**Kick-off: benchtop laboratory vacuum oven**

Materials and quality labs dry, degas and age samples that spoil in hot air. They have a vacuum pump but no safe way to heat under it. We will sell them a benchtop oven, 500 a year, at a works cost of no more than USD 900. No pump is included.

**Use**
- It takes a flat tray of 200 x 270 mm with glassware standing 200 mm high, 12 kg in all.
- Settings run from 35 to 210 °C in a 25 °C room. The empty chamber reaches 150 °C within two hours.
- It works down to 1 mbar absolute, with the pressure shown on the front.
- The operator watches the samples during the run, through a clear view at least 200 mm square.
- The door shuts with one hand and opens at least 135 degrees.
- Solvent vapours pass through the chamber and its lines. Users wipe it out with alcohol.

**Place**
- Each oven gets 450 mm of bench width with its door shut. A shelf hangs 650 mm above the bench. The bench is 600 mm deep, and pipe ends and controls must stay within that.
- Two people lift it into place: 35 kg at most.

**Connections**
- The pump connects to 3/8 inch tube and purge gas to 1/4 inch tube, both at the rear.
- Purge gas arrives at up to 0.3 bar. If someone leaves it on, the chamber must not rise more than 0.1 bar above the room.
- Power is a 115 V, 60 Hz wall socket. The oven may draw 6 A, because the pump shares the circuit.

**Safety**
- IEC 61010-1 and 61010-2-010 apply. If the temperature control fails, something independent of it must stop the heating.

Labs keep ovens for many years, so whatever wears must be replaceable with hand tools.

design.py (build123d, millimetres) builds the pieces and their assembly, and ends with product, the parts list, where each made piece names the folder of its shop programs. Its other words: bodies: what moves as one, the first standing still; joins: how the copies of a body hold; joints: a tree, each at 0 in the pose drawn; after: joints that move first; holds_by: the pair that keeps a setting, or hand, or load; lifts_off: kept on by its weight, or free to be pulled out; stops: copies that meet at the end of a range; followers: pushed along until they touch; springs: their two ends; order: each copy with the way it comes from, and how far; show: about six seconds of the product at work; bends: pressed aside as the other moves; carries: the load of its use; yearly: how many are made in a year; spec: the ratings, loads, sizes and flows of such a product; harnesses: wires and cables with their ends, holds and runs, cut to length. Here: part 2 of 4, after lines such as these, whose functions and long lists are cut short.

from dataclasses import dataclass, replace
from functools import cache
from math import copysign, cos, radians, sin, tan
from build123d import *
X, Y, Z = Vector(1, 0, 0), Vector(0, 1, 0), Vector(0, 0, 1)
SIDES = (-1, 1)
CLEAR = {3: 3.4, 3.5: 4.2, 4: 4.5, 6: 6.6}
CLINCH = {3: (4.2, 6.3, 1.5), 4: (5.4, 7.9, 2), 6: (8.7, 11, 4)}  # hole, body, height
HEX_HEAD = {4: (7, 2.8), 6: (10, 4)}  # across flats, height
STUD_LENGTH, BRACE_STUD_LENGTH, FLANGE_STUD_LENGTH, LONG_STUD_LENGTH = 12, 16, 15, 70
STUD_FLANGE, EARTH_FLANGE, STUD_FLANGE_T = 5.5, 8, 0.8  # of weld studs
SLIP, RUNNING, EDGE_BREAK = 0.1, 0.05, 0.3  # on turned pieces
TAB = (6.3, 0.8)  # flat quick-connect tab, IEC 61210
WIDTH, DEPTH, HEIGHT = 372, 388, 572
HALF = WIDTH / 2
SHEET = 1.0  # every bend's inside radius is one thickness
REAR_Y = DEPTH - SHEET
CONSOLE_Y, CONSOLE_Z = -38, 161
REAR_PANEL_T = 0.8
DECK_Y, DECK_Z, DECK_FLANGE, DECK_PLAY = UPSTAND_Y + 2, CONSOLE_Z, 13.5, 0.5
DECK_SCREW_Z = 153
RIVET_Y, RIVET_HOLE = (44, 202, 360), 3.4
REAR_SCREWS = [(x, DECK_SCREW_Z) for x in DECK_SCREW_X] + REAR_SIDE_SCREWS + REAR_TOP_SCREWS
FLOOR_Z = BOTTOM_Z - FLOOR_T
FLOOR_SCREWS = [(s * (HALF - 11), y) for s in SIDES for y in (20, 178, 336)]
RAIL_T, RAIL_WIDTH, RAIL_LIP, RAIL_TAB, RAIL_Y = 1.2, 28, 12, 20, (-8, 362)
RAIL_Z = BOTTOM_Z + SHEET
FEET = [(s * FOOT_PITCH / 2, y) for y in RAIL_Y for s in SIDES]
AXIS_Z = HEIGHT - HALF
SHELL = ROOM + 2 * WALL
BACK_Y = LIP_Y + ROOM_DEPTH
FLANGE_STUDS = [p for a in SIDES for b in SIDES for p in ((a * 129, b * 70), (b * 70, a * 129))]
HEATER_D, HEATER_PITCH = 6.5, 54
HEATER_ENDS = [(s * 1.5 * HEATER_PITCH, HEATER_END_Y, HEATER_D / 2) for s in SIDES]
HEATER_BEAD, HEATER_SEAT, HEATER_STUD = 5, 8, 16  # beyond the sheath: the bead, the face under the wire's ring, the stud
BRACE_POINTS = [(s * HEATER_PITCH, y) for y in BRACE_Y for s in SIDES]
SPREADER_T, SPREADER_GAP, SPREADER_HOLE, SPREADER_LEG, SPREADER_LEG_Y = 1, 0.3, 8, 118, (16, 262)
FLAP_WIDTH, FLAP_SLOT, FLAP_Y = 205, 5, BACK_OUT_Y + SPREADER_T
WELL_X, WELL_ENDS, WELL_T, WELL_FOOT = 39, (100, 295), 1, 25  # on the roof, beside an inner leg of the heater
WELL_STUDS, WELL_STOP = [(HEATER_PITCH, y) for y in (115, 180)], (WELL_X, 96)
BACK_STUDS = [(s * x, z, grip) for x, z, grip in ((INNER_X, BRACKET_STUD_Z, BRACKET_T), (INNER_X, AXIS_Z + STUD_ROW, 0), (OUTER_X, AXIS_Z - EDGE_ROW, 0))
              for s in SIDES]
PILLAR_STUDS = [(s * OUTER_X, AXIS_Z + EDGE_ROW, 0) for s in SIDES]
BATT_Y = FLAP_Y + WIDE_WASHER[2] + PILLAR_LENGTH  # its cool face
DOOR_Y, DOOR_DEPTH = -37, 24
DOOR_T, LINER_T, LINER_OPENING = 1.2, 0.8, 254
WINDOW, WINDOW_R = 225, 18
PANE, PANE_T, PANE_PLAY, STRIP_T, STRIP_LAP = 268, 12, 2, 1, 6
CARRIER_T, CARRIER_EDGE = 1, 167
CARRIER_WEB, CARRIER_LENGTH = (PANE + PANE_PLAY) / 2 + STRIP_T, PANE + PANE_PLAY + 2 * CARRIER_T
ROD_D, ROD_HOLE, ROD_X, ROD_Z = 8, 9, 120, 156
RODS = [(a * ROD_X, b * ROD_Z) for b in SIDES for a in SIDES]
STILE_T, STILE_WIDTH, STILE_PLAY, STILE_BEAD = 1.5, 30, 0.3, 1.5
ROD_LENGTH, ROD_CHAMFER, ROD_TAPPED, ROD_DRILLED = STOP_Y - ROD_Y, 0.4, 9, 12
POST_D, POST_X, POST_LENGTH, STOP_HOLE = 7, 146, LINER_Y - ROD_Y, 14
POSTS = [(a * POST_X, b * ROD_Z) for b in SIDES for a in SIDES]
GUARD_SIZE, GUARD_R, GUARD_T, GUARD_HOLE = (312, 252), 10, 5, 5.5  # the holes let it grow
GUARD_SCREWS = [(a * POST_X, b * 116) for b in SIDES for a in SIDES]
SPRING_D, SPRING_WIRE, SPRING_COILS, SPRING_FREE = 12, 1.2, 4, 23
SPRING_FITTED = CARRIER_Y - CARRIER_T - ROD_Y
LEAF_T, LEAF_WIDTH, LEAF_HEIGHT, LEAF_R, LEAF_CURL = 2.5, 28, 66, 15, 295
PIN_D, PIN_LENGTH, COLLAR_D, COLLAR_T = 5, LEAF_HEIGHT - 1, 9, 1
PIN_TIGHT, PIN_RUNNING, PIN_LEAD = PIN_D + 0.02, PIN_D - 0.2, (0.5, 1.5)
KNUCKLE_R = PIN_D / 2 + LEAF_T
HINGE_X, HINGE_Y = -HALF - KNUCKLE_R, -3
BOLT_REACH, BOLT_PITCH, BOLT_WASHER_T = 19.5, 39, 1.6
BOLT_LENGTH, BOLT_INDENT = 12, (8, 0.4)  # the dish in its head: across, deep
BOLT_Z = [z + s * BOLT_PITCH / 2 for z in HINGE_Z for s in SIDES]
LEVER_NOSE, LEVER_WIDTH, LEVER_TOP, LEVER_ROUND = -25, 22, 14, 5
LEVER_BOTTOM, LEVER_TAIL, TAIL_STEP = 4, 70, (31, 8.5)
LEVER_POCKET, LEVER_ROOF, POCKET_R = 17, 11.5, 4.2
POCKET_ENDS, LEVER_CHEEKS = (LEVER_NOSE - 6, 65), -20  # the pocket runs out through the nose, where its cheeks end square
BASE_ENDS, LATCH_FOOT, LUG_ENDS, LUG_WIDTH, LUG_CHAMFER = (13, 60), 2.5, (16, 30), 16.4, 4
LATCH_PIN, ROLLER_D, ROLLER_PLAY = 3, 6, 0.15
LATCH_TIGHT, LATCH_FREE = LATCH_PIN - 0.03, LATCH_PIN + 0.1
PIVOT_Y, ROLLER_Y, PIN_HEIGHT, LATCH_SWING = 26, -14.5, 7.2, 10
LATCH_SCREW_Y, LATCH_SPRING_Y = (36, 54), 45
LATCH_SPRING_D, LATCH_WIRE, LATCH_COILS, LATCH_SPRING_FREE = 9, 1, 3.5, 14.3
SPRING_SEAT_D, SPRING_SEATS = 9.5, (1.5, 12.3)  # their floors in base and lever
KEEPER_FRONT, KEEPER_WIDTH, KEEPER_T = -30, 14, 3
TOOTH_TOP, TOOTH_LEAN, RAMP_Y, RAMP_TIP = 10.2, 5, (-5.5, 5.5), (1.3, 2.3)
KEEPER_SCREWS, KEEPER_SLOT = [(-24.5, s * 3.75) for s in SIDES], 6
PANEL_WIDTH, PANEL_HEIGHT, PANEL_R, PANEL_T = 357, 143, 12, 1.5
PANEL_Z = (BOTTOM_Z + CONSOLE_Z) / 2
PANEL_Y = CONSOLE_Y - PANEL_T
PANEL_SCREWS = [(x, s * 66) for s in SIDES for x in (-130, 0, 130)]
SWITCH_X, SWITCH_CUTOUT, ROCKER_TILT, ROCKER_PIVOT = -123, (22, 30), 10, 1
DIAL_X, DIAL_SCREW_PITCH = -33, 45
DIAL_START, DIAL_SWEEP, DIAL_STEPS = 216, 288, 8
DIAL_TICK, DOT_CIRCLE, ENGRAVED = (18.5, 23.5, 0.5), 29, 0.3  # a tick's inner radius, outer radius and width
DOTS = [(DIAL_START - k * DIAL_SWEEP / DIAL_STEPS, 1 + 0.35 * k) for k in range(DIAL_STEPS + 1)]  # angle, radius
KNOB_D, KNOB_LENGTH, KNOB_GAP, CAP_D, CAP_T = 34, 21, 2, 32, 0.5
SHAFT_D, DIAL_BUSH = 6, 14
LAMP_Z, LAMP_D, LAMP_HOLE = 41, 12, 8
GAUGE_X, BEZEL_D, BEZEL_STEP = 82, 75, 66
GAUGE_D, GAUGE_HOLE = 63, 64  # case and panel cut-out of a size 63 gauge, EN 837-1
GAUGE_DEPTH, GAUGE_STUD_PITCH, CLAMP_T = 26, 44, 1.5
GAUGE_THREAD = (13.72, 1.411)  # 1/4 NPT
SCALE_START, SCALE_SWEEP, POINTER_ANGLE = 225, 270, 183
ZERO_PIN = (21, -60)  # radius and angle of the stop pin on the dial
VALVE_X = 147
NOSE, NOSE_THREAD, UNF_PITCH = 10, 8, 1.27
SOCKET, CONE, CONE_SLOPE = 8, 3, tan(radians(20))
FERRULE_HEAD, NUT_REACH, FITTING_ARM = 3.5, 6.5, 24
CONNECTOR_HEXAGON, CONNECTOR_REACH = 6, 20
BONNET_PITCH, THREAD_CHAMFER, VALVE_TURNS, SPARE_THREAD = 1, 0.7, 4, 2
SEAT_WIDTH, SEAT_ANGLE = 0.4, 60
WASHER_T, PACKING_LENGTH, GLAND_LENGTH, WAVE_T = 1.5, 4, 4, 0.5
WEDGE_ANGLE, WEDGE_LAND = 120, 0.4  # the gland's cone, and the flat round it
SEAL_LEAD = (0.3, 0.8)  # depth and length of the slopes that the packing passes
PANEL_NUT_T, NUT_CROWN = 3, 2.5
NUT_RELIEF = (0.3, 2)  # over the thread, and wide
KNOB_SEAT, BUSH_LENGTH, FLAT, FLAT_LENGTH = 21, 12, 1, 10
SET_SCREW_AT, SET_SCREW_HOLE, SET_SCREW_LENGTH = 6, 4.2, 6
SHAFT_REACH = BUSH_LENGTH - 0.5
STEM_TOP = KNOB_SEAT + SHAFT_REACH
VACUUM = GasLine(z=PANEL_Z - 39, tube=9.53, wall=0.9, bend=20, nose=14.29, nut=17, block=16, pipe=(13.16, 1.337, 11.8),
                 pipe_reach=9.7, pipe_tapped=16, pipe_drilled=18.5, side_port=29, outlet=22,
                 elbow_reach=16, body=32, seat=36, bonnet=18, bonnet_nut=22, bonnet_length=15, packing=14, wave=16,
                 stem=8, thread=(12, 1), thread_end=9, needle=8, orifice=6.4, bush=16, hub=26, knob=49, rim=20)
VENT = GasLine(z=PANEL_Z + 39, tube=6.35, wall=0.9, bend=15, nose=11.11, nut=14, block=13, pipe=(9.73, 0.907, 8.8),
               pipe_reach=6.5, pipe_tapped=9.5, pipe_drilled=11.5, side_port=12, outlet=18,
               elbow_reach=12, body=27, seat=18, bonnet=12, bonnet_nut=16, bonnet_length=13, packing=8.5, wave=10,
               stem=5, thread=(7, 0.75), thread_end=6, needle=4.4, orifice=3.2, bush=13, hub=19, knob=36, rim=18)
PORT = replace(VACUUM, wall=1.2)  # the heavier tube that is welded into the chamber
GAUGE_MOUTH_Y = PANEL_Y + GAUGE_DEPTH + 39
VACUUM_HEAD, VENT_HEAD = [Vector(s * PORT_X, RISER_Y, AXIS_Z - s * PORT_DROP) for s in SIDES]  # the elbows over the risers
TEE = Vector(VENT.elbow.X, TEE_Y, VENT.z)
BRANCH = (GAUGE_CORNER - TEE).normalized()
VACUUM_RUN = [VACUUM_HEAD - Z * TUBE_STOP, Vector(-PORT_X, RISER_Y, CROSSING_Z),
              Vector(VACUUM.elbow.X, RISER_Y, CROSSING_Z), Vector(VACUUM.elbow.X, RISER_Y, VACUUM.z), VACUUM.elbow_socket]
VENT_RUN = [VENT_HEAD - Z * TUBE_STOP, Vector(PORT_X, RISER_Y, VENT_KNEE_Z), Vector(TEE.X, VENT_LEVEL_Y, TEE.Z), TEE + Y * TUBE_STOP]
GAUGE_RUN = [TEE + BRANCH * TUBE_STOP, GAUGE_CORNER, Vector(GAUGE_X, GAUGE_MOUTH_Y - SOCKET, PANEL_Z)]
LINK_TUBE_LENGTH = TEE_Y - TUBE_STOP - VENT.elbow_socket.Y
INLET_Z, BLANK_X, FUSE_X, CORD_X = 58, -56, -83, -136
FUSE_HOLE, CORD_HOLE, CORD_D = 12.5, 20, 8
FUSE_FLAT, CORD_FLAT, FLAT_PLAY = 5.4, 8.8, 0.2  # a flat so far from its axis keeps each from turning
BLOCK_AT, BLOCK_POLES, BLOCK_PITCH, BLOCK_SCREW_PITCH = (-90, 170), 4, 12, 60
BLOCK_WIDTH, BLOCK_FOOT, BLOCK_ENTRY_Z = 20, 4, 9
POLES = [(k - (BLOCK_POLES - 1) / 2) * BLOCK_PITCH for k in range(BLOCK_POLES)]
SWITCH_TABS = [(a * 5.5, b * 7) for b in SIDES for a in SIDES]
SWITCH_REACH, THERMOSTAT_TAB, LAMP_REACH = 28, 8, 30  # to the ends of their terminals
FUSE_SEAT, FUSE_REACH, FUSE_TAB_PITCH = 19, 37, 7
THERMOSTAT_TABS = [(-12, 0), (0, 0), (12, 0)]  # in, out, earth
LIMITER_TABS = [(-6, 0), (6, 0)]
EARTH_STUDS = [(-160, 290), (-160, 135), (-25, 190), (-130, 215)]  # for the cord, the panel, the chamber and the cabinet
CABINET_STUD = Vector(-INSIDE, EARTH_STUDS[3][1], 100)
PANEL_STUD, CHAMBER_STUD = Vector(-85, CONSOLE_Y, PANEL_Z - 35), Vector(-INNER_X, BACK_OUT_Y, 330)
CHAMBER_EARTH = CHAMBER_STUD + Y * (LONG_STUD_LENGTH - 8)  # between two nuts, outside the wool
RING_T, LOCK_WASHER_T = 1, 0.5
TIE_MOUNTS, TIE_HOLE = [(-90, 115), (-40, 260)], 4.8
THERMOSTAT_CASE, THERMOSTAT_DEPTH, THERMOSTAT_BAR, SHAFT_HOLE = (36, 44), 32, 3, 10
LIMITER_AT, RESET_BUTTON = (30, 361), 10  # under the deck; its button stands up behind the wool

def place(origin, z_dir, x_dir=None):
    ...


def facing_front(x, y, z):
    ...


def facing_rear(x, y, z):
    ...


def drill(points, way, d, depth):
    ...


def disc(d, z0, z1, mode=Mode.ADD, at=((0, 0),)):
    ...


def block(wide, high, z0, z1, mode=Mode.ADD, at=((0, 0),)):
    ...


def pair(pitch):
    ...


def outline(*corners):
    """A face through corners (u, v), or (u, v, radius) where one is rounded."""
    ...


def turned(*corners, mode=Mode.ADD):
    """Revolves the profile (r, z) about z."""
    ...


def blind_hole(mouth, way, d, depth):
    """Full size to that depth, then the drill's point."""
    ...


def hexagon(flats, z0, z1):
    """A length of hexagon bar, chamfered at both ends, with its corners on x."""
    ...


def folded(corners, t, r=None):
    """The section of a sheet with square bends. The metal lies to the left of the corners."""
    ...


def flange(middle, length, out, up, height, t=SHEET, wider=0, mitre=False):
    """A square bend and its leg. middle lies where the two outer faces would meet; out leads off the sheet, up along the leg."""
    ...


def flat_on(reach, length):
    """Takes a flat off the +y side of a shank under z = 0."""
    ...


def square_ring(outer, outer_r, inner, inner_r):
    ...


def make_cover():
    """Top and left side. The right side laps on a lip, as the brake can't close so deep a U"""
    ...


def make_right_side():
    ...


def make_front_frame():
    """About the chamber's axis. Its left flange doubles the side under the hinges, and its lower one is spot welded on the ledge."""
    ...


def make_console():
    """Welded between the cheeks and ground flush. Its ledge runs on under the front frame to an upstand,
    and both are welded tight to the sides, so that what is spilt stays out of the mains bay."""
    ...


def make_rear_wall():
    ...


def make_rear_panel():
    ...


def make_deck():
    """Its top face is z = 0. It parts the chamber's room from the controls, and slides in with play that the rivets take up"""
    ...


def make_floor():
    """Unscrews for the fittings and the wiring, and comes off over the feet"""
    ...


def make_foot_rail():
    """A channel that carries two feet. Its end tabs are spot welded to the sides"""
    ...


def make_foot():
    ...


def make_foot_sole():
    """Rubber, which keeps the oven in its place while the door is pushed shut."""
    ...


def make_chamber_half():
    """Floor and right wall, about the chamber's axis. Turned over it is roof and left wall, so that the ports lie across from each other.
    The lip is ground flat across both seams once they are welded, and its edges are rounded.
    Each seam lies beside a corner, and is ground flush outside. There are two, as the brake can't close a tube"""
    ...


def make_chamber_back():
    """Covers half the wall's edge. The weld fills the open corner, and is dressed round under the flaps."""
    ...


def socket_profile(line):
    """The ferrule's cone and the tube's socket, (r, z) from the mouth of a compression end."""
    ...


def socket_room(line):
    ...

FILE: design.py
# ---------------------------------------------------------------- door

def make_door_pan():
    """Its front face is y = 0. Each corner is welded, and has a relief where two bends meet"""
    flat = WIDTH - 4 * DOOR_T
    with BuildPart() as pan:
        with BuildSketch(Plane.XZ):
            Rectangle(flat, flat)
            RectangleRounded(WINDOW, WINDOW, WINDOW_R, mode=Mode.SUBTRACT)
        extrude(amount=-DOOR_T)
        for s in SIDES:
            add(flange((s * HALF, 0, 0), flat, X * s, Y, DOOR_DEPTH, DOOR_T, wider=DOOR_T - 0.2))
            add(flange((0, 0, s * HALF), flat, Z * s, Y, DOOR_DEPTH, DOOR_T, wider=2 * DOOR_T - 0.2))
        drill([(-HALF, HINGE_Y - BOLT_REACH - DOOR_Y, z - AXIS_Z) for z in BOLT_Z], X, CLINCH[6][0], DOOR_T)
        drill([(HALF, y - DOOR_Y, z) for y, z in KEEPER_SCREWS], -X, CLINCH[3][0], DOOR_T)
        drill([(x, 0, z) for x, z in GUARD_SCREWS], Y, CLINCH[4][0], DOOR_T)
    return pan.part


def make_door_stile():
    """Stitched inside the pan's rear edge, it keeps the hinges' flange from folding"""
    with BuildPart() as stile:
        with BuildSketch():
            RectangleRounded(STILE_WIDTH, WIDTH - 2 * (DOOR_T + STILE_PLAY), 1.5)
        extrude(amount=STILE_T)
    return stile.part


def make_door_liner():
    """Has its own posts and clears the stop washers, so that it comes off and leaves the pane held."""
    with BuildPart() as liner:
        extrude(square_ring(WIDTH - 2 * DOOR_T - 1, 2, LINER_OPENING, 14), LINER_T)
        disc(5, 0, LINER_T, Mode.SUBTRACT, POSTS)
        disc(STOP_HOLE, 0, LINER_T, Mode.SUBTRACT, RODS)
    return liner.part


def make_door_guard():
    """Clear, and held off the door. It keeps hands off the hot pane, and stops what flies forward if that breaks; small crumbs can drop out round it"""
    with BuildPart() as guard:
        with BuildSketch():
            RectangleRounded(*GUARD_SIZE, GUARD_R)
        extrude(amount=GUARD_T)
        disc(GUARD_HOLE, 0, GUARD_T, Mode.SUBTRACT, GUARD_SCREWS)
    return guard.part


def tapped_rod(d, length):
    """Stud welded inside the pan; tapped M4."""
    with BuildPart() as rod:
        disc(d, 0, length)
        chamfer(rod.edges().sort_by(Axis.Z)[-1], ROD_CHAMFER)
        disc(4, length - ROD_TAPPED, length, Mode.SUBTRACT)
        disc(3.3, length - ROD_DRILLED, length, Mode.SUBTRACT)
    return rod.part


@cache
def make_guide_rod():
    return tapped_rod(ROD_D, ROD_LENGTH)


@cache
def make_liner_post():
    return tapped_rod(POST_D, POST_LENGTH)


@cache
def make_pane_spring():
    with BuildPart() as spring:
        disc(SPRING_D, 0, SPRING_FITTED)
        disc(SPRING_D - 2 * SPRING_WIRE, 0, SPRING_FITTED, Mode.SUBTRACT)
    return spring.part


def make_pane():
    """Stands in the lower channel. Above and beside it is room for the glass cutter's tolerance."""
    with BuildPart() as pane:
        with BuildSketch():
            RectangleRounded(PANE, PANE, 3)
        extrude(amount=PANE_T)
        chamfer(pane.edges().filter_by(Plane.XY), 0.8)
    return pane.part


@cache
def make_edge_strip():
    """A silicone channel whose lips pinch the pane's upper edge; y = 0 is the sealing face."""
    edge, lap, pinch = PANE / 2, PANE / 2 - STRIP_LAP, 0.2
    front, rear = -PANE_T - STRIP_T, STRIP_T
    with BuildPart() as strip:
        section = outline((front, lap), (pinch - PANE_T, lap), (-PANE_T, edge), (0, edge), (-pinch, lap), (rear, lap),
                          (rear, edge + STRIP_T, 1), (front, edge + STRIP_T, 1))
        extrude(Plane.YZ * section, CARRIER_LENGTH / 2 - CARRIER_T, both=True)
    return strip.part


@cache
def make_glass_carrier():
    """The Z that lies before the pane; y = 0 is its face to the retainer."""
    front = -PANE_T - 2 * STRIP_T
    with BuildPart() as carrier:
        section = folded([(front, PANE / 2 - STRIP_LAP), (front, CARRIER_WEB), (0, CARRIER_WEB), (0, CARRIER_EDGE)], CARRIER_T)
        extrude(Plane.YZ * section, CARRIER_LENGTH / 2 - CARRIER_T, both=True)
        drill([(s * ROD_X, 0, ROD_Z) for s in SIDES], -Y, ROD_HOLE, CARRIER_T)
    return carrier.part


@cache
def make_glass_retainer():
    """Spot welded behind the carrier; its folded ends shut the channel."""
    end, low = CARRIER_LENGTH / 2, PANE / 2 - STRIP_LAP
    with BuildPart() as retainer:
        extrude(Plane.XY.offset(low) * folded([(-end, -PANE_T), (-end, 0), (end, 0), (end, -PANE_T)], CARRIER_T), CARRIER_EDGE - low)
        drill([(s * ROD_X, 0, ROD_Z) for s in SIDES], Y, ROD_HOLE, CARRIER_T)
    return retainer.part


@cache
def make_hinge_leaf():
    """Lies on z = 0, with a curled knuckle over half its height."""
    end, step, clear = LEAF_HEIGHT / 2, COLLAR_T / 2, KNUCKLE_R + 1
    gap = radians(360 - LEAF_CURL)
    with BuildPart() as leaf:
        with BuildSketch(Plane(facing_front(0, end, KNUCKLE_R))):
            Circle(KNUCKLE_R)
            Circle(PIN_D / 2, mode=Mode.SUBTRACT)
            Polygon((0, 0), (0, -2 * KNUCKLE_R), (2 * KNUCKLE_R * sin(gap), -2 * KNUCKLE_R * cos(gap)), align=None, mode=Mode.SUBTRACT)
        extrude(amount=end - step)
        extrude(outline((0, step), (clear, step), (clear, -end, 2), (LEAF_WIDTH, -end, LEAF_R), (LEAF_WIDTH, end, LEAF_R), (0, end)), LEAF_T)
        disc(CLEAR[6], 0, LEAF_T, Mode.SUBTRACT, [(BOLT_REACH, y) for y, _ in pair(BOLT_PITCH)])
    return leaf.part


@cache
def make_hinge_pin():
    """Knurled, and pressed into the lower knuckle; the upper one turns on it and stands on its collar."""
    tight, running, end, collar = PIN_TIGHT / 2, PIN_RUNNING / 2, PIN_LENGTH / 2, COLLAR_T / 2
    drop, lead = PIN_LEAD
    with BuildPart() as pin:
        turned((0, -end), (tight - drop, -end), (tight, lead - end), (tight, -collar), (COLLAR_D / 2, -collar), (COLLAR_D / 2, collar),
               (running, collar), (running, end - lead), (running - drop, end), (0, end))
    return pin.part


# The latch's pieces: x runs rearward, z away from the cabinet's side.

def latch_plan(front, rear, width, front_r, rear_r):
    half = width / 2
    return outline((front, -half, front_r), (rear, -half, rear_r), (rear, half, rear_r), (front, half, front_r))


def base_plan():
    return latch_plan(*BASE_ENDS, LEVER_WIDTH, 3, 1)


def lug_plan():
    return latch_plan(*LUG_ENDS, LUG_WIDTH, 0.5, 0.5)


def lever_plan():
    return latch_plan(LEVER_NOSE, LEVER_TAIL, LEVER_WIDTH, 9, 7)


def pocket_plan():
    return latch_plan(*POCKET_ENDS, LEVER_POCKET, POCKET_R, POCKET_R)


def make_latch_base():
    """The shut lever's roof lies on the lug, and the pressed lever's tail on the end of the foot."""
    with BuildPart() as base:
        extrude(base_plan(), LATCH_FOOT)
        extrude(lug_plan(), LEVER_ROOF)
        rear = LUG_ENDS[1]
        corner = outline((rear - LUG_CHAMFER, LEVER_ROOF), (rear, LEVER_ROOF), (rear, LEVER_ROOF - LUG_CHAMFER))
        extrude(Plane.XZ * corner, LUG_WIDTH, both=True, mode=Mode.SUBTRACT)
        drill([(PIVOT_Y, -LUG_WIDTH / 2, PIN_HEIGHT)], Y, LATCH_FREE, LUG_WIDTH)
        disc(CLEAR[4], 0, LATCH_FOOT, Mode.SUBTRACT, [(y, 0) for y in LATCH_SCREW_Y])
        disc(SPRING_SEAT_D, SPRING_SEATS[0], LATCH_FOOT, Mode.SUBTRACT, [(LATCH_SPRING_Y, 0)])
    return base.part


def make_latch_lever():
    """Rocks on the base. The spring under its tail holds the roller in its nose down before the keeper's tooth; a thumb on the tail lifts it out.
    The nose is open, so that the keeper meets only the roller."""
    with BuildPart() as lever:
        extrude(Plane.XY.offset(LEVER_BOTTOM) * lever_plan(), LEVER_TOP - LEVER_BOTTOM)
        fillet(lever.edges().group_by(Axis.Z)[-1], LEVER_ROUND)
        extrude(pocket_plan(), LEVER_ROOF, mode=Mode.SUBTRACT)
        block(2 * (LEVER_CHEEKS - LEVER_NOSE), LEVER_WIDTH, 0, LEVER_ROOF, Mode.SUBTRACT, [(LEVER_NOSE, 0)])
        block(2 * (LEVER_TAIL - TAIL_STEP[0]), LEVER_WIDTH, 0, TAIL_STEP[1], Mode.SUBTRACT, [(LEVER_TAIL, 0)])
        disc(SPRING_SEAT_D, 0, SPRING_SEATS[1], Mode.SUBTRACT, [(LATCH_SPRING_Y, 0)])
        drill([(x, -LEVER_WIDTH / 2, PIN_HEIGHT) for x in (PIVOT_Y, ROLLER_Y)], Y, LATCH_TIGHT, LEVER_WIDTH)
    return lever.part


def make_latch_roller():
    return sleeve(ROLLER_D, LATCH_FREE, LUG_WIDTH)


def make_latch_spring():
    return sleeve(LATCH_SPRING_D, LATCH_SPRING_D - 2 * LATCH_WIRE, SPRING_SEATS[1] - SPRING_SEATS[0])


def keeper_profile():
    lean, (crest, tip) = radians(TOOTH_LEAN), RAMP_Y
    top, root = [(ROLLER_Y + (ROLLER_D / 2 + ROLLER_PLAY) / cos(lean) - (z - PIN_HEIGHT) * tan(lean), z) for z in (TOOTH_TOP, KEEPER_T)]
    return outline((KEEPER_FRONT, 0), (DOOR_Y + DOOR_DEPTH, 0), *[(tip, z, EDGE_BREAK) for z in RAMP_TIP], (crest, TOOTH_TOP, 3),
                   (*top, 1.5), (*root, 2.6), (KEEPER_FRONT, KEEPER_T, 1))


def keeper_slots():
    with BuildSketch() as slots:
        with Locations(*KEEPER_SCREWS):
            SlotOverall(KEEPER_SLOT, CLEAR[3])
    return slots.sketch


def make_latch_keeper():
    """As the door shuts, the ramp lifts the roller, which then drops before the tooth. The tooth leans over it, so that the door's pull holds it down.
    Its slots set the gasket's squeeze; the screws go in from outside, into clinch nuts in the door."""
    with BuildPart() as keeper:
        extrude(Plane.XZ * keeper_profile(), KEEPER_WIDTH / 2, both=True)
        extrude(keeper_slots(), KEEPER_T, mode=Mode.SUBTRACT)
    return keeper.part


# ---------------------------------------------------------------- valves and tubes
# A valve's z runs along its stem toward the user, from the shoulder behind the panel.

def box_profile(line):
    """The packing box, (r, z) from the bonnet's top."""
    r, (drop, lead) = line.packing / 2, SEAL_LEAD
    return [(r + drop, line.bonnet_length), (r, line.bonnet_length - lead), (r, line.ledge)]


def valve_body(line):
    d, pitch = line.thread
    pipe, _, tap_drill = line.pipe
    orifice, end = line.orifice / 2, -line.length
    with BuildPart() as body:
        add(hexagon(line.body, -line.hexagon, 0))
        disc(line.bonnet, 0, line.bonnet_length)
        disc(line.outlet, end, -line.hexagon)
        chamfer([body.edges().sort_by(Axis.Z)[k] for k in (0, -1)], THREAD_CHAMFER)
        turned((0, line.bonnet_length), *box_profile(line), (0, line.ledge), mode=Mode.SUBTRACT)
        disc(d, -line.thread_end - SPARE_THREAD, line.ledge, Mode.SUBTRACT)
        disc(d - pitch, -line.seat, 0, Mode.SUBTRACT)
        # Seat and orifice
        turned((0, -line.seat), line.on_cone(orifice + SEAT_WIDTH), line.on_cone(orifice), (orifice, end), (0, end), mode=Mode.SUBTRACT)
        # Side port to the chamber, end port to the stub: Rp 1/4 on the vacuum valve, Rp 1/8 on the vent valve
        for mouth, way in line.ports:
            blind_hole(mouth, way, tap_drill, line.pipe_drilled)
            drill([mouth], way, pipe, line.pipe_tapped)
    return body.part


def needle_profile(line):
    """(r, z) from the stem's tip to the end of its thread."""
    r, needle, reach = line.thread[0] / 2, line.needle / 2, line.orifice / 2
    tip = line.orifice / 2 + SEAT_WIDTH - reach * tan(radians(SEAT_ANGLE / 2))
    return [line.on_cone(tip), line.on_cone(needle), (needle, -line.thread_end), (r - THREAD_CHAMFER, -line.thread_end),
            (r, THREAD_CHAMFER - line.thread_end), (r, line.stem_shoulder)]


def shank_profile(line):
    """(r, z) from the stem's top to its shoulder."""
    r, (drop, lead) = line.shank / 2, SEAL_LEAD
    return [(r - drop, STEM_TOP), (r, STEM_TOP - lead), (r, line.stem_shoulder)]


def valve_stem(line):
    """Drawn shut. Opened, its thread stops under the packing washer."""
    needle = needle_profile(line)
    with BuildPart() as stem:
        turned((0, needle[0][1]), *needle, *shank_profile(line)[::-1], (0, STEM_TOP))
        block(2 * FLAT, line.stem, STEM_TOP - FLAT_LENGTH, STEM_TOP, Mode.SUBTRACT, [(-line.stem / 2, 0)])
    return stem.part


def sleeve(outer, bore, length):
    with BuildPart() as ring:
        disc(outer, 0, length)
        disc(bore, 0, length, Mode.SUBTRACT)
    return ring.part


def box_ring(line, length):
    """A brass ring that slips into the packing box and over the stem."""
    return sleeve(line.packing - SLIP, line.stem, length)


def on_wedge(line, r):
    """The point (r, z) of the cone that gland and packing share, over the flat round it."""
    return r, (line.packing / 2 - WEDGE_LAND - r) / tan(radians(WEDGE_ANGLE / 2))


def packing_profile(line):
    """(r, z) from the packing's tip to its foot."""
    cone = [on_wedge(line, r) for r in (line.stem / 2 + EDGE_BREAK, line.packing / 2 - WEDGE_LAND)]
    outer = line.packing / 2
    return [*[(r, PACKING_LENGTH + z) for r, z in cone], (outer, PACKING_LENGTH), (outer, 0)]


def packing(line):
    """The nut drives the gland's cone, which wedges it onto the stem and into the box. It is drawn as turned"""
    profile = packing_profile(line)
    with BuildPart() as ring:
        turned((line.stem / 2, profile[0][1]), *profile, (line.stem / 2, 0))
    return ring.part


def gland(line):
    with BuildPart() as ring:
        add(box_ring(line, GLAND_LENGTH))
        turned((0, 0), on_wedge(line, line.packing / 2 - WEDGE_LAND), on_wedge(line, 0), mode=Mode.SUBTRACT)
    return ring.part


def panel_nut(line):
    with BuildPart() as nut:
        add(hexagon(line.bonnet_nut, 0, PANEL_NUT_T))
        disc(line.bonnet, 0, PANEL_NUT_T, Mode.SUBTRACT)
    return nut.part


def packing_nut(line):
    """z = 0 is the floor that bears on the gland. The thread ends in a relief, so that the nut can follow the packing as it wears."""
    with BuildPart() as nut:
        add(hexagon(line.bonnet_nut, -line.skirt, NUT_CROWN))
        disc(line.bonnet, -line.skirt, 0, Mode.SUBTRACT)
        disc(line.bonnet + NUT_RELIEF[0], -NUT_RELIEF[1], 0, Mode.SUBTRACT)
        disc(line.crown_hole, 0, NUT_CROWN, Mode.SUBTRACT)
    return nut.part


def knob_bush(outer, shaft):
    """Knurled and moulded in; tapped M4 for the set screw."""
    with BuildPart() as bush:
        add(sleeve(outer, shaft, BUSH_LENGTH))
        chamfer(bush.edges().group_by(Axis.Z)[0].sort_by(SortBy.RADIUS)[0], EDGE_BREAK)
        drill([(0, 0, SET_SCREW_AT)], -X, 4, outer)
    return bush.part


def knob_seat(bush, way=-X):
    disc(bush, 0, BUSH_LENGTH, Mode.SUBTRACT)
    drill([(0, 0, SET_SCREW_AT)], way, SET_SCREW_HOLE, KNOB_D)


def make_vacuum_knob():
    hub, rim = VACUUM.hub / 2, VACUUM.knob / 2
    with BuildPart() as knob:
        turned((0, 0), (hub - 0.5, 0, 1), (hub, 10, 4), (rim - 0.2, 14, 2), (rim, VACUUM.rim), (rim - 0.1, 22, 1.5), (rim - 3, 22), (6, 19.5, 20), (0, 19.5))
        knob_seat(VACUUM.bush)
    return knob.part


def make_vent_knob():
    hub, rim = VENT.hub / 2, VENT.knob / 2
    with BuildPart() as knob:
        turned((0, 0), (hub - 0.5, 0, 1), (hub, 10, 3), (rim - 0.2, 13, 1.5), (rim, VENT.rim + 1), (6, 21, 20), (0, 21))
        with PolarLocations(rim + 12, 6), Locations((0, 0, 16)):
            Cone(14.2, 13.8, 12, mode=Mode.SUBTRACT)
        dome = max(knob.faces().filter_by(lambda face: face.bounding_box().min.Z > VENT.rim), key=lambda face: face.area)
        fillet(dome.outer_wire().edges(), 0.8)
        turned((0, 21), (3.5, 21), (3, 20.5), (0, 20.5), mode=Mode.SUBTRACT)  # dimple
        knob_seat(VENT.bush)
    return knob.part


def make_vacuum_valve_body():
    return valve_body(VACUUM)


def make_vent_valve_body():
    return valve_body(VENT)


def make_vacuum_stem():
    return valve_stem(VACUUM)


def make_vent_stem():
    return valve_stem(VENT)


def make_vacuum_packing_washer():
    return box_ring(VACUUM, WASHER_T)


def make_vent_packing_washer():
    return box_ring(VENT, WASHER_T)


def make_vacuum_packing():
    return packing(VACUUM)


def make_vent_packing():
    return packing(VENT)


def make_vacuum_gland():
    return gland(VACUUM)


def make_vent_gland():
    return gland(VENT)


def make_vacuum_packing_nut():
    return packing_nut(VACUUM)


def make_vent_packing_nut():
    return packing_nut(VENT)


def make_vacuum_panel_nut():
    return panel_nut(VACUUM)


def make_vent_panel_nut():
    return panel_nut(VENT)


def make_vacuum_knob_bush():
    return knob_bush(VACUUM.bush, VACUUM.stem)


def make_vent_knob_bush():
    return knob_bush(VENT.bush, VENT.stem)


def bent_tube(outer, bore, radius, run):
    """Starts at the origin."""
    with BuildPart() as tube:
        with BuildLine() as path:
            FilletPolyline(*[p - run[0] for p in run], radius=radius)
        with BuildSketch(Plane((0, 0, 0), z_dir=run[1] - run[0])):
            Circle(outer / 2)
            Circle(bore / 2, mode=Mode.SUBTRACT)
        sweep(path=path.line)
    return tube.part


def make_vacuum_line():
    return bent_tube(VACUUM.tube, VACUUM.bore, VACUUM.bend, VACUUM_RUN)


def make_vent_line():
    return bent_tube(VENT.tube, VENT.bore, VENT.bend, VENT_RUN)


def make_gauge_tube():
    return bent_tube(VENT.tube, VENT.bore, VENT.bend, GAUGE_RUN)


def make_tee_tube():
    return sleeve(VENT.tube, VENT.bore, LINK_TUBE_LENGTH)


def make_pump_stub():
    """3/8 inch tube, for the pump's hose."""
    return sleeve(VACUUM.tube, VACUUM.bore, VACUUM.stub_length)


def make_vent_stub():
    """1/4 inch tube, for a purge hose or a quick coupling."""
    return sleeve(VENT.tube, VENT.bore, VENT.stub_length)


def fitting(*ends):
    """A forged body with a compression end for each (line, way): 9/16-20 for 3/8 tube and 7/16-20 for 1/4 tube."""
    side = max(line.block for line, _ in ends)
    with BuildPart() as body:
        Box(side, side, side)
        fillet(body.edges(), 0.8)
        for line, way in ends:
            with Locations(place((0, 0, 0), way)):
                disc(line.nose, side / 2, FITTING_ARM)
                disc(line.bore, -line.bore / 2 - 0.5, FITTING_ARM, Mode.SUBTRACT)
            add(place(way * FITTING_ARM, way) * socket_room(line), mode=Mode.SUBTRACT)
    return body.part


def make_port_elbow(line):
    return fitting((PORT, -Y), (line, -Z))


def make_male_connector(line):
    """Its compression end's mouth is z = 0."""
    end = -CONNECTOR_REACH - line.pipe_reach
    with BuildPart() as connector:
        add(hexagon(line.nut, -NOSE - CONNECTOR_HEXAGON, -NOSE))
        disc(line.nose, -NOSE, 0)
        disc(line.pipe[0], end, -NOSE)
        disc(line.bore, end, 0, Mode.SUBTRACT)
        add(socket_room(line), mode=Mode.SUBTRACT)
    return connector.part


def make_male_elbow(line):
    """Its pipe thread points along x."""
    with BuildPart() as elbow:
        add(fitting((line, Y)))
        with Locations(place((0, 0, 0), X)):
            disc(line.pipe[0], line.block / 2, line.elbow_reach + line.pipe_reach)
            disc(line.bore - 0.5, 0, line.elbow_reach + line.pipe_reach, Mode.SUBTRACT)
    return elbow.part


def make_gauge_tee():
    return fitting(*[(VENT, way) for way in (Z, -Z, X)])


def make_gauge_connector():
    with BuildPart() as connector:
        add(hexagon(19, -28, -NOSE))
        disc(VENT.nose, -NOSE, 0)
        disc(GAUGE_THREAD[0], -28, -16, Mode.SUBTRACT)
        disc(VENT.bore, -16, 0, Mode.SUBTRACT)
        add(socket_room(VENT), mode=Mode.SUBTRACT)
    return connector.part


@cache
def make_ferrule(line):
    r, (head, _) = line.tube / 2, socket_profile(line)[0]
    with BuildPart() as ferrule:
        turned((r, -2), (head - 2 * CONE_SLOPE, -2), (head, 0), (head, FERRULE_HEAD), (r, FERRULE_HEAD))
    return ferrule.part


@cache
def make_tube_nut(line):
    with BuildPart() as nut:
        add(hexagon(line.nut, -NUT_REACH, NUT_REACH))
        disc(line.nose, -NUT_REACH, FERRULE_HEAD, Mode.SUBTRACT)
        disc(line.tube + 0.2, 0, NUT_REACH, Mode.SUBTRACT)
    return nut.part


# ---------------------------------------------------------------- control panel
# What sits in the panel has z = 0 on its front face.

def ticks(start, sweep_angle, steps, inner, outer, wide):
    with PolarLocations((inner + outer) / 2, steps + 1, start - sweep_angle, sweep_angle, endpoint=True):
        Rectangle(outer - inner, wide)


def make_control_panel():
    with BuildPart() as panel:
        with BuildSketch():
            RectangleRounded(PANEL_WIDTH, PANEL_HEIGHT, PANEL_R)
        extrude(amount=PANEL_T)
        block(*SWITCH_CUTOUT, 0, PANEL_T, Mode.SUBTRACT, [(SWITCH_X, 0)])
        for points, d in ((PANEL_SCREWS, CLEAR[3.5]), ([(DIAL_X + x, 0) for x, _ in pair(DIAL_SCREW_PITCH)], CLEAR[4]), ([(DIAL_X, 0)], SHAFT_HOLE),
                          ([(DIAL_X, LAMP_Z - PANEL_Z)], LAMP_HOLE), ([(GAUGE_X, 0)], GAUGE_HOLE),
                          *(([(VALVE_X, line.z - PANEL_Z)], line.bonnet + 0.4) for line in (VACUUM, VENT))):
            disc(d, 0, PANEL_T, Mode.SUBTRACT, points)
        # Temperature scale: ticks, and dots that grow with the setting
        with BuildSketch(Plane((DIAL_X, 0, PANEL_T))):
            ticks(DIAL_START, DIAL_SWEEP, 2 * DIAL_STEPS, *DIAL_TICK)
            for angle, radius in DOTS:
                with PolarLocations(DOT_CIRCLE, 1, angle):
                    Circle(radius)
        extrude(amount=-ENGRAVED, mode=Mode.SUBTRACT)
    return panel.part


def knob_coring():
    """The hollow behind the temperature knob, less the rib that the set screw passes through"""
    r, hub, deep = KNOB_D / 2, DIAL_BUSH / 2 + 3, KNOB_LENGTH - 4
    with BuildPart() as hollow:
        turned((hub, 0), (r - 2.6, 0), (r - 3, deep, 1), (hub + 0.4, deep, 1))
        extrude(Plane.XZ * outline((-3.6, 0), (3.6, 0), (4, deep), (-4, deep)), r, mode=Mode.SUBTRACT)
    return hollow.part


def make_temperature_knob():
    """Its index groove lies on x."""
    r, recess, floor = KNOB_D / 2, CAP_D / 2 + 0.1, KNOB_LENGTH - CAP_T
    with BuildPart() as knob:
        turned((0, 0), (r + 0.4, 0), (r, KNOB_LENGTH, 0.4), (recess, KNOB_LENGTH), (recess, floor), (0, floor))
        add(knob_coring(), mode=Mode.SUBTRACT)
        loft([Pos(r + sunk, 0, z) * outline((0, -0.5), (1, -1), (1, 1), (0, 0.5)) for sunk, z in ((0.1, 0), (-0.3, KNOB_LENGTH))], mode=Mode.SUBTRACT)
        knob_seat(DIAL_BUSH, -Y)
    return knob.part


def make_temperature_knob_bush():
    return knob_bush(DIAL_BUSH, SHAFT_D)


def make_knob_cap():
    with BuildPart() as cap:
        disc(CAP_D, 0, CAP_T)
    return cap.part

def capillary_switch(back, tabs):
    """The case that thermostat and limiter share. Its tapped bar lies on the sheet's face z = back."""
    with BuildPart() as case:
        block(DIAL_SCREW_PITCH + 11, 18, back - THERMOSTAT_BAR, back)
        block(*THERMOSTAT_CASE, back - THERMOSTAT_DEPTH, back - THERMOSTAT_BAR)
        fillet(case.edges().filter_by(Axis.Z), 3)
        block(*TAB[::-1], back - THERMOSTAT_DEPTH - THERMOSTAT_TAB, back - THERMOSTAT_DEPTH, at=tabs)
        disc(4, back - THERMOSTAT_BAR, back, Mode.SUBTRACT, pair(DIAL_SCREW_PITCH))
    return case.part


def make_thermostat():
    with BuildPart() as case:
        add(capillary_switch(-PANEL_T, THERMOSTAT_TABS))
        disc(SHAFT_D, -PANEL_T - 12, -PANEL_T, Mode.SUBTRACT)
    return case.part


def make_limiter():
    """Hangs under the bare deck, which earths it."""
    with BuildPart() as case:
        add(capillary_switch(0, LIMITER_TABS))
        disc(SHAFT_D, 0, RESET_BUTTON)
    return case.part


def make_thermostat_shaft():
    top = KNOB_GAP + SHAFT_REACH
    with BuildPart() as shaft:
        disc(SHAFT_D - RUNNING, -PANEL_T - 12, top)
        block(2 * FLAT, SHAFT_D, KNOB_GAP, top, Mode.SUBTRACT, [(-SHAFT_D / 2, 0)])
    return shaft.part


def make_power_switch():
    wide, high = SWITCH_CUTOUT
    with BuildPart() as switch:
        block(27, 33, 0, 3)
        chamfer(switch.edges().group_by(Axis.Z)[-1], 1.5)
        block(wide - 0.2, high - 0.2, -20, 0)
        for s in SIDES:
            extrude(Plane.YZ * outline((s * (high / 2 - 0.2), -PANEL_T), (s * (high / 2 + 0.5), -PANEL_T), (s * (high / 2 - 0.2), -8)), 4, both=True)
        block(18.4, 23.6, -9, 3, Mode.SUBTRACT)
        drill([(-10.2, 0, -ROCKER_PIVOT)], X, 2.6, 20.4)
        block(*TAB, -SWITCH_REACH, -20, at=SWITCH_TABS)
    return switch.part


def make_switch_rocker():
    """About its pivot."""
    with BuildPart() as rocker:
        extrude(Plane.YZ * outline((-11, -2), (11, -2), (10.5, 7.5, 0.8), (0, 6, 12), (-10.5, 7.5, 0.8)), 9, both=True)
        Cylinder(1.25, 20, rotation=(0, 90, 0))
    return rocker.part


def barbed(hole, grip, length):
    """The shank of a part that snaps into a round hole."""
    r = hole / 2 - 0.05
    turned((0, 0), (r, 0), (r, -grip), (r + 0.45, -grip), (r - 0.2, -grip - 3), (r - 0.2, -length), (0, -length))


def make_pilot_lamp():
    r = LAMP_D / 2
    with BuildPart() as lamp:
        turned((0, 0), (r, 0), (r, 1), (r - 0.8, 1), (r - 1, 4, 2), (0, 4))
        barbed(LAMP_HOLE, PANEL_T, LAMP_REACH)
    return lamp.part


def make_gauge():
    """Case, bezel, clamp studs and the rear socket, 1/4 NPT."""
    r, back = GAUGE_D / 2, -GAUGE_DEPTH
    with BuildPart() as gauge:
        turned((0, back), (r, back, 2), (r, 0), (BEZEL_D / 2, 0), (BEZEL_D / 2, 4.5, 3), (BEZEL_STEP / 2, 4.5, 0.8), (BEZEL_STEP / 2, 3.3),
               (r - 1.5, 3), (r - 1.5, 2.5), (r - 1, 2.5), (r - 1, 0.5), (r - 1.5, 0.5), (r - 1.5, -4.4), (r - 1, -4.4), (r - 1, -5), (0, -5))
        block(14, 14, back - 8, back)
        disc(GAUGE_THREAD[0], back - 21, back - 8)
        disc(4, back - 12, back, at=pair(GAUGE_STUD_PITCH))
        disc(3, back - 21, back - 4, Mode.SUBTRACT)
        disc(1.6, -12, -5, Mode.SUBTRACT)
    return gauge.part


def make_gauge_dial():
    with BuildPart() as dial:
        disc(GAUGE_D - 2, -5, -4.4)
        disc(4, -5, -4.4, Mode.SUBTRACT)
        with BuildSketch(Plane.XY.offset(-4.4)):
            ticks(SCALE_START, SCALE_SWEEP, 30, 26, 29, 0.4)
            ticks(SCALE_START, SCALE_SWEEP, 6, 23, 29, 0.9)
        extrude(amount=-ENGRAVED, mode=Mode.SUBTRACT)
        with PolarLocations(ZERO_PIN[0], 1, ZERO_PIN[1]):
            disc(1.6, -4.4, -2)
    return dial.part


def make_gauge_window():
    with BuildPart() as window:
        disc(GAUGE_D - 2, 0.5, 2.5)
    return window.part


def make_gauge_pointer():
    with BuildPart() as pointer:
        extrude(Plane.XY.offset(-3) * outline((-14, -2.2), (0, -1.2), (26, -0.3), (26, 0.3), (0, 1.2), (-14, 2.2)), 0.5)
        disc(8, -3, -2.5)
        disc(2.4, -3, -2.5, Mode.SUBTRACT)
    return pointer.part


def make_pointer_hub():
    """With the pinion's shaft."""
    with BuildPart() as hub:
        turned((0, -12), (0.75, -12), (0.75, -4), (1.7, -4), (1.7, -3), (1.2, -3), (1.2, -2.5), (2.2, -2.5), (2.2, -0.6, 1), (0, -0.6))
    return hub.part


def make_gauge_clamp():
    """A U behind the gauge, whose legs bear on the panel."""
    half, legs = GAUGE_D / 2 + 3, GAUGE_DEPTH - PANEL_T
    with BuildPart() as clamp:
        extrude(Plane.XZ * folded([(half, legs), (half, 0), (-half, 0), (-half, legs)], CLAMP_T), 15, both=True)
        disc(21, -CLAMP_T, 0, Mode.SUBTRACT)
        disc(CLEAR[4], -CLAMP_T, 0, Mode.SUBTRACT, pair(GAUGE_STUD_PITCH))
    return clamp.part


# ---------------------------------------------------------------- mains parts

def make_fuse_holder():
    with BuildPart() as holder:
        turned((0, -30), (5, -30), (5, -11), (6, -11), (6, 0), (8, 0), (7.6, 4), (0, 4))
        flat_on(FUSE_FLAT, 11)
        disc(5.4, -FUSE_SEAT, 4, Mode.SUBTRACT)
        disc(9, -2, 4, Mode.SUBTRACT)
        block(0.5, 4.8, -FUSE_REACH, -30, at=pair(FUSE_TAB_PITCH))
    return holder.part


def make_fuse_cap():
    with BuildPart() as cap:
        turned((0, -1), (4.5, -1), (4.5, 4), (7, 4), (6.8, 10, 0.8), (5.5, 10), (5.5, 9.6), (0, 9.6))
        disc(5.4, -1, 1, Mode.SUBTRACT)
        block(9, 1.2, 8, 10, Mode.SUBTRACT)
    return cap.part


def make_fuse():
    with BuildPart() as fuse:
        turned((0, 0), (2.6, 0), (2.6, 5), (2.3, 5), (2.3, 15), (2.6, 15), (2.6, 20), (0, 20))
    return fuse.part


def make_blanking_plug():
    with BuildPart() as plug:
        turned((0, 0), (7.5, 0), (7.5, 1.4, 1), (0, 1.4))
        barbed(FUSE_HOLE, SHEET, 7)
        disc(FUSE_HOLE - 2.4, -7, 0, Mode.SUBTRACT)
    return plug.part


def make_cord_grip():
    with BuildPart() as grip:
        turned((0, 0), (12.5, 0), (12, 6, 3), (0, 6))
        barbed(CORD_HOLE, SHEET, 12)
        flat_on(CORD_FLAT, 12)
        disc(CORD_D, -12, 6, Mode.SUBTRACT)
        with Locations(Rot(0, 0, 45)):
            block(25, 0.8, 1, 6, Mode.SUBTRACT, [(0, -2)])  # the seam of its hinged jaw
    return grip.part


def make_mains_plug():
    """NEMA 5-15P. The cord enters at the origin."""
    with BuildPart() as plug:
        block(26, 20, 16, 40)
        fillet(plug.edges().filter_by(Axis.Z), 5)
        turned((0, 0), (5.5, 0), (8, 16), (0, 16))
        block(1.5, 6.35, 40, 56, at=[(x, -5) for x, _ in pair(12.7)])
        disc(4.75, 40, 59, at=[(0, 6.9)])
    return plug.part


def make_terminal_block():
    with BuildPart() as strip:
        block(BLOCK_SCREW_PITCH + 10, BLOCK_WIDTH, 0, BLOCK_FOOT)
        block(BLOCK_POLES * BLOCK_PITCH, BLOCK_WIDTH, BLOCK_FOOT, 18)
        disc(CLEAR[3.5], 0, BLOCK_FOOT, Mode.SUBTRACT, pair(BLOCK_SCREW_PITCH))
        disc(5.5, 14, 18, Mode.SUBTRACT, [(x, s * 5) for x in POLES for s in SIDES])
        for s in SIDES:
            drill([(x, s * BLOCK_WIDTH / 2, BLOCK_ENTRY_Z) for x in POLES], Y * -s, 4.5, 7)
    return strip.part


@cache
def make_grommet(hole, bore):
    r = hole / 2
    with BuildPart() as grommet:
        turned((bore / 2, -3), (r + 2.5, -3, 1), (r + 2.5, -SHEET), (r, -SHEET), (r, 0), (r + 1, 0), (r, 2), (bore / 2, 2))
    return grommet.part


@cache
def make_tie_mount():
    with BuildPart() as mount:
        block(10, 12, 0, 5)
        block(10, 5, 1.5, 3.5, Mode.SUBTRACT)
        barbed(TIE_HOLE, SHEET, 5)
        block(1.6, 6, -5, -0.2, Mode.SUBTRACT)
    return mount.part


# ---------------------------------------------------------------- standard parts

def shank(d, length, point):
    turned((0, 0), (d / 2, 0), (d / 2, point[1] - length), (point[0] / 2, -length), (0, -length))


def cross_recess(head, high):
    for plane in (Plane.XZ, Plane.YZ):
        extrude(plane * outline((-0.3 * head, high), (0, 0.2 * high), (0.3 * head, high)), 0.06 * head, both=True, mode=Mode.SUBTRACT)


@cache
def make_pan_screw(d, length):
    head, high, point = {3: (5.6, 2.4, (2.3, 0.36)), 3.5: (6.6, 2.9, (0.7, 2.8)), 4: (8, 3.1, (3.1, 0.48))}[d]
    with BuildPart() as screw:
        turned((0, 0), (head / 2, 0), (head / 2, high, 0.6 * high), (0, high))
        shank(d, length, point)
        cross_recess(head, high)
    return screw.part


@cache
def make_hex_bolt(d, length):
    (flats, high), point = HEX_HEAD[d], {4: (3.1, 0.48), 6: (4.8, 0.6)}[d]
    with BuildPart() as bolt:
        add(hexagon(flats, 0, high))
        shank(d, length, point)
    return bolt.part


@cache
def make_hinge_bolt():
    (flats, high), (across, deep) = HEX_HEAD[6], BOLT_INDENT
    with BuildPart() as bolt:
        add(make_hex_bolt(6, BOLT_LENGTH))
        disc(across, high - deep, high, Mode.SUBTRACT)
        cross_recess(flats, high)
    return bolt.part


@cache
def make_set_screw():
    with BuildPart() as screw:
        shank(4, SET_SCREW_LENGTH, (3.1, 0.48))
        with BuildSketch():
            RegularPolygon(1, 6, major_radius=False)
        extrude(amount=-2.3, mode=Mode.SUBTRACT)
    return screw.part


@cache
def make_nut(d, flats, high):
    with BuildPart() as nut:
        add(hexagon(flats, 0, high))
        disc(d, 0, high, Mode.SUBTRACT)
    return nut.part


@cache
def make_lock_nut(d, flats, high):
    top = high + 1
    with BuildPart() as nut:
        add(make_nut(d, flats, high))
        turned((d / 2, high), (0.47 * flats, high), (0.4 * flats, top), (d / 2, top))
    return nut.part


@cache
def make_toothed_washer():
    """Drawn pressed flat."""
    with BuildPart() as washer:
        add(sleeve(8, 4.3, LOCK_WASHER_T))
        with PolarLocations(4, 8):
            block(2, 1.2, 0, LOCK_WASHER_T, Mode.SUBTRACT)
    return washer.part


@cache
def make_split_washer():
    """Drawn pressed flat."""
    with BuildPart() as washer:
        add(sleeve(11.8, 6.1, BOLT_WASHER_T))
        block(0.6, 6, 0, BOLT_WASHER_T, Mode.SUBTRACT, [(0, -4.5)])
    return washer.part


@cache
def make_clinch_nut(d):
    hole, body, high = CLINCH[d]
    with BuildPart() as nut:
        turned((d / 2, -0.9), (hole / 2, -0.9), (hole / 2, 0), (body / 2, 0), (body / 2, high), (d / 2, high))
    return nut.part


@cache
def make_stud(d=4, length=STUD_LENGTH):
    with BuildPart() as stud:
        disc(d, 0, length)
        chamfer(stud.edges().sort_by(Axis.Z)[-1], 0.12 * d)
    return stud.part


@cache
def make_flanged_stud(length, flange_d=STUD_FLANGE):
    with BuildPart() as stud:
        add(make_stud(4, length))
        disc(flange_d, 0, STUD_FLANGE_T)
    return stud.part


@cache
def make_rivet():
    grip = 2 * SHEET + DECK_PLAY
    with BuildPart() as rivet:
        turned((0, 1.9), (2.8, 1.9, 1.8), (2.8, 0), (1.6, 0), (1.6, -grip), (2.8, -grip), (2.8, -grip - 1.9, 1.8), (0, -grip - 1.9))
    return rivet.part


@cache
def make_dowel(d, length):
    with BuildPart() as pin:
        disc(d, 0, length)
        chamfer(pin.edges().filter_by(GeomType.CIRCLE), 0.3)
    return pin.part


# ---------------------------------------------------------------- places

ON_AXIS = [Pos(0, 0, AXIS_Z) * Rot(0, turn, 0) for turn in (0, 180)]  # upper or right copy, then lower or left
HEATED_WALLS = [at * Pos(0, 0, SHELL / 2) for at in ON_AXIS]
HEATER_FACES = [wall * Pos(0, 0, SPREADER_T) for wall in HEATED_WALLS]
BRACE_SEATS = [face * Pos(x, y, HEATER_D + SHEET) for face in HEATER_FACES for x, y in BRACE_POINTS]
HEATER_TERMINALS = [face * facing_rear(x, y + HEATER_SEAT, z) for face in HEATER_FACES for x, y, z in HEATER_ENDS]
BACK_SEATS, PILLAR_SEATS = [[facing_rear(x, FLAP_Y + grip, z) for x, z, grip in studs] for studs in (BACK_STUDS, PILLAR_STUDS)]
FRAME_SEATS = [facing_front(x, 0, AXIS_Z + z) for x, z in FLANGE_STUDS]
WELL_SEATS = [HEATER_FACES[0] * Pos(x, y, WELL_T) for x, y in WELL_STUDS]
BATT_SEATS = [facing_rear(x, BATT_Y, z) for x, z, _ in PILLAR_STUDS]
EARTH_POINTS = [*[place((x, y, DECK_Z - SHEET), -Z) for x, y in EARTH_STUDS], place(PANEL_STUD, Y), place(CHAMBER_EARTH, Y),
                place(CABINET_STUD + X * STUD_FLANGE_T, X)]
KEEPER_SEATS = [place((HALF + KEEPER_T, y, AXIS_Z + z), X) for y, z in KEEPER_SCREWS]
GUARD_SEATS = [facing_front(x, DOOR_Y, AXIS_Z + z) for x, z in GUARD_SCREWS]
HINGE_BOLTS = [(HINGE_Y + s * BOLT_REACH, z) for s in (1, -1) for z in BOLT_Z]  # four in the cabinet, four in the door
LATCH = place((HALF, 0, AXIS_Z), X)
SWITCH = facing_front(SWITCH_X, PANEL_Y, PANEL_Z)
DIAL = facing_front(DIAL_X, PANEL_Y, PANEL_Z)
DIAL_SHAFT = DIAL * Rot(0, 0, DIAL_START + 90)
DIAL_KNOB = DIAL * Pos(0, 0, KNOB_GAP) * Rot(0, 0, DIAL_START)
GAUGE = facing_front(GAUGE_X, PANEL_Y, PANEL_Z)
FUSE = facing_rear(FUSE_X, DEPTH, INLET_Z)
BLOCK = place((*BLOCK_AT, DECK_Z - SHEET), -Z)
LIMITER = Pos(*LIMITER_AT, DECK_Z - SHEET)


def on_valve(line, z=0):
    """The side port looks to the left."""
    return place((VALVE_X, CONSOLE_Y - z, line.z), -Y, Z)


def set_screw(shaft):
    return place((FLAT - shaft / 2 - SET_SCREW_LENGTH, 0, SET_SCREW_AT), -X)


def mouths(line):
    return [place(line.mouth, Y, Z), place(line.elbow + Y * FITTING_ARM, Y, Z)]


# Each compression end, with the tube that it holds
LARGE_ENDS = list(zip([*mouths(VACUUM), *(place(head + way * FITTING_ARM, way) for head, way in ((VACUUM_HEAD, -Z), (VACUUM_HEAD, -Y), (VENT_HEAD, -Y)))],
                      ["Pump stub-1", "Vacuum line-1", "Vacuum line-1", "Chamber port-2", "Chamber port-1"]))
SMALL_ENDS = list(zip([*mouths(VENT), *(place(TEE + way * FITTING_ARM, way) for way in (-Y, BRANCH, Y)),
                       facing_rear(GAUGE_X, GAUGE_MOUTH_Y, PANEL_Z), place(VENT_HEAD - Z * FITTING_ARM, -Z)],
                      ["Vent stub-1", "Tee tube-1", "Tee tube-1", "Gauge tube-1", "Vent line-1", "Gauge tube-1", "Vent line-1"]))

if __name__ == "__main__":
    assembly = Compound(children=[
        make_cover(),  # Cover-1
        make_right_side(),  # Right side-1
        Pos(0, 0, AXIS_Z) * make_front_frame(),  # Front frame-1
        make_console(),  # Console-1
        facing_front(0, DEPTH, 0) * make_rear_wall(),  # Rear wall-1
        facing_front(0, REAR_Y + REAR_PANEL_T, 0) * make_rear_panel(),  # Rear panel-1
        *[facing_rear(x, REAR_Y + REAR_PANEL_T, z) * make_pan_screw(3.5, 9.5) for x, z in REAR_SCREWS],  # Rear screw
        Pos(0, 0, DECK_Z) * make_deck(),  # Deck-1
        *[place((s * HALF, y, DECK_SCREW_Z), X * s) * make_rivet() for s in SIDES for y in RIVET_Y],  # Deck rivet
        Pos(0, 0, FLOOR_Z) * make_floor(),  # Floor-1
        *[place((x, y, FLOOR_Z), -Z) * make_pan_screw(3.5, 9.5) for x, y in FLOOR_SCREWS],  # Floor screw
        *[Pos(0, y, RAIL_Z) * make_foot_rail() for y in RAIL_Y],  # Foot rail
        *[Pos(x, y, RAIL_Z + RAIL_T) * make_clinch_nut(6) for x, y in FEET],  # Foot nut
        *[Pos(x, y, 0) * make_foot() for x, y in FEET],  # Foot
        *[Pos(x, y, 0) * make_foot_sole() for x, y in FEET],  # Foot sole

        *[at * make_chamber_half() for at in ON_AXIS],  # Chamber half
        facing_rear(0, BACK_Y, AXIS_Z) * make_chamber_back(),  # Chamber back-1
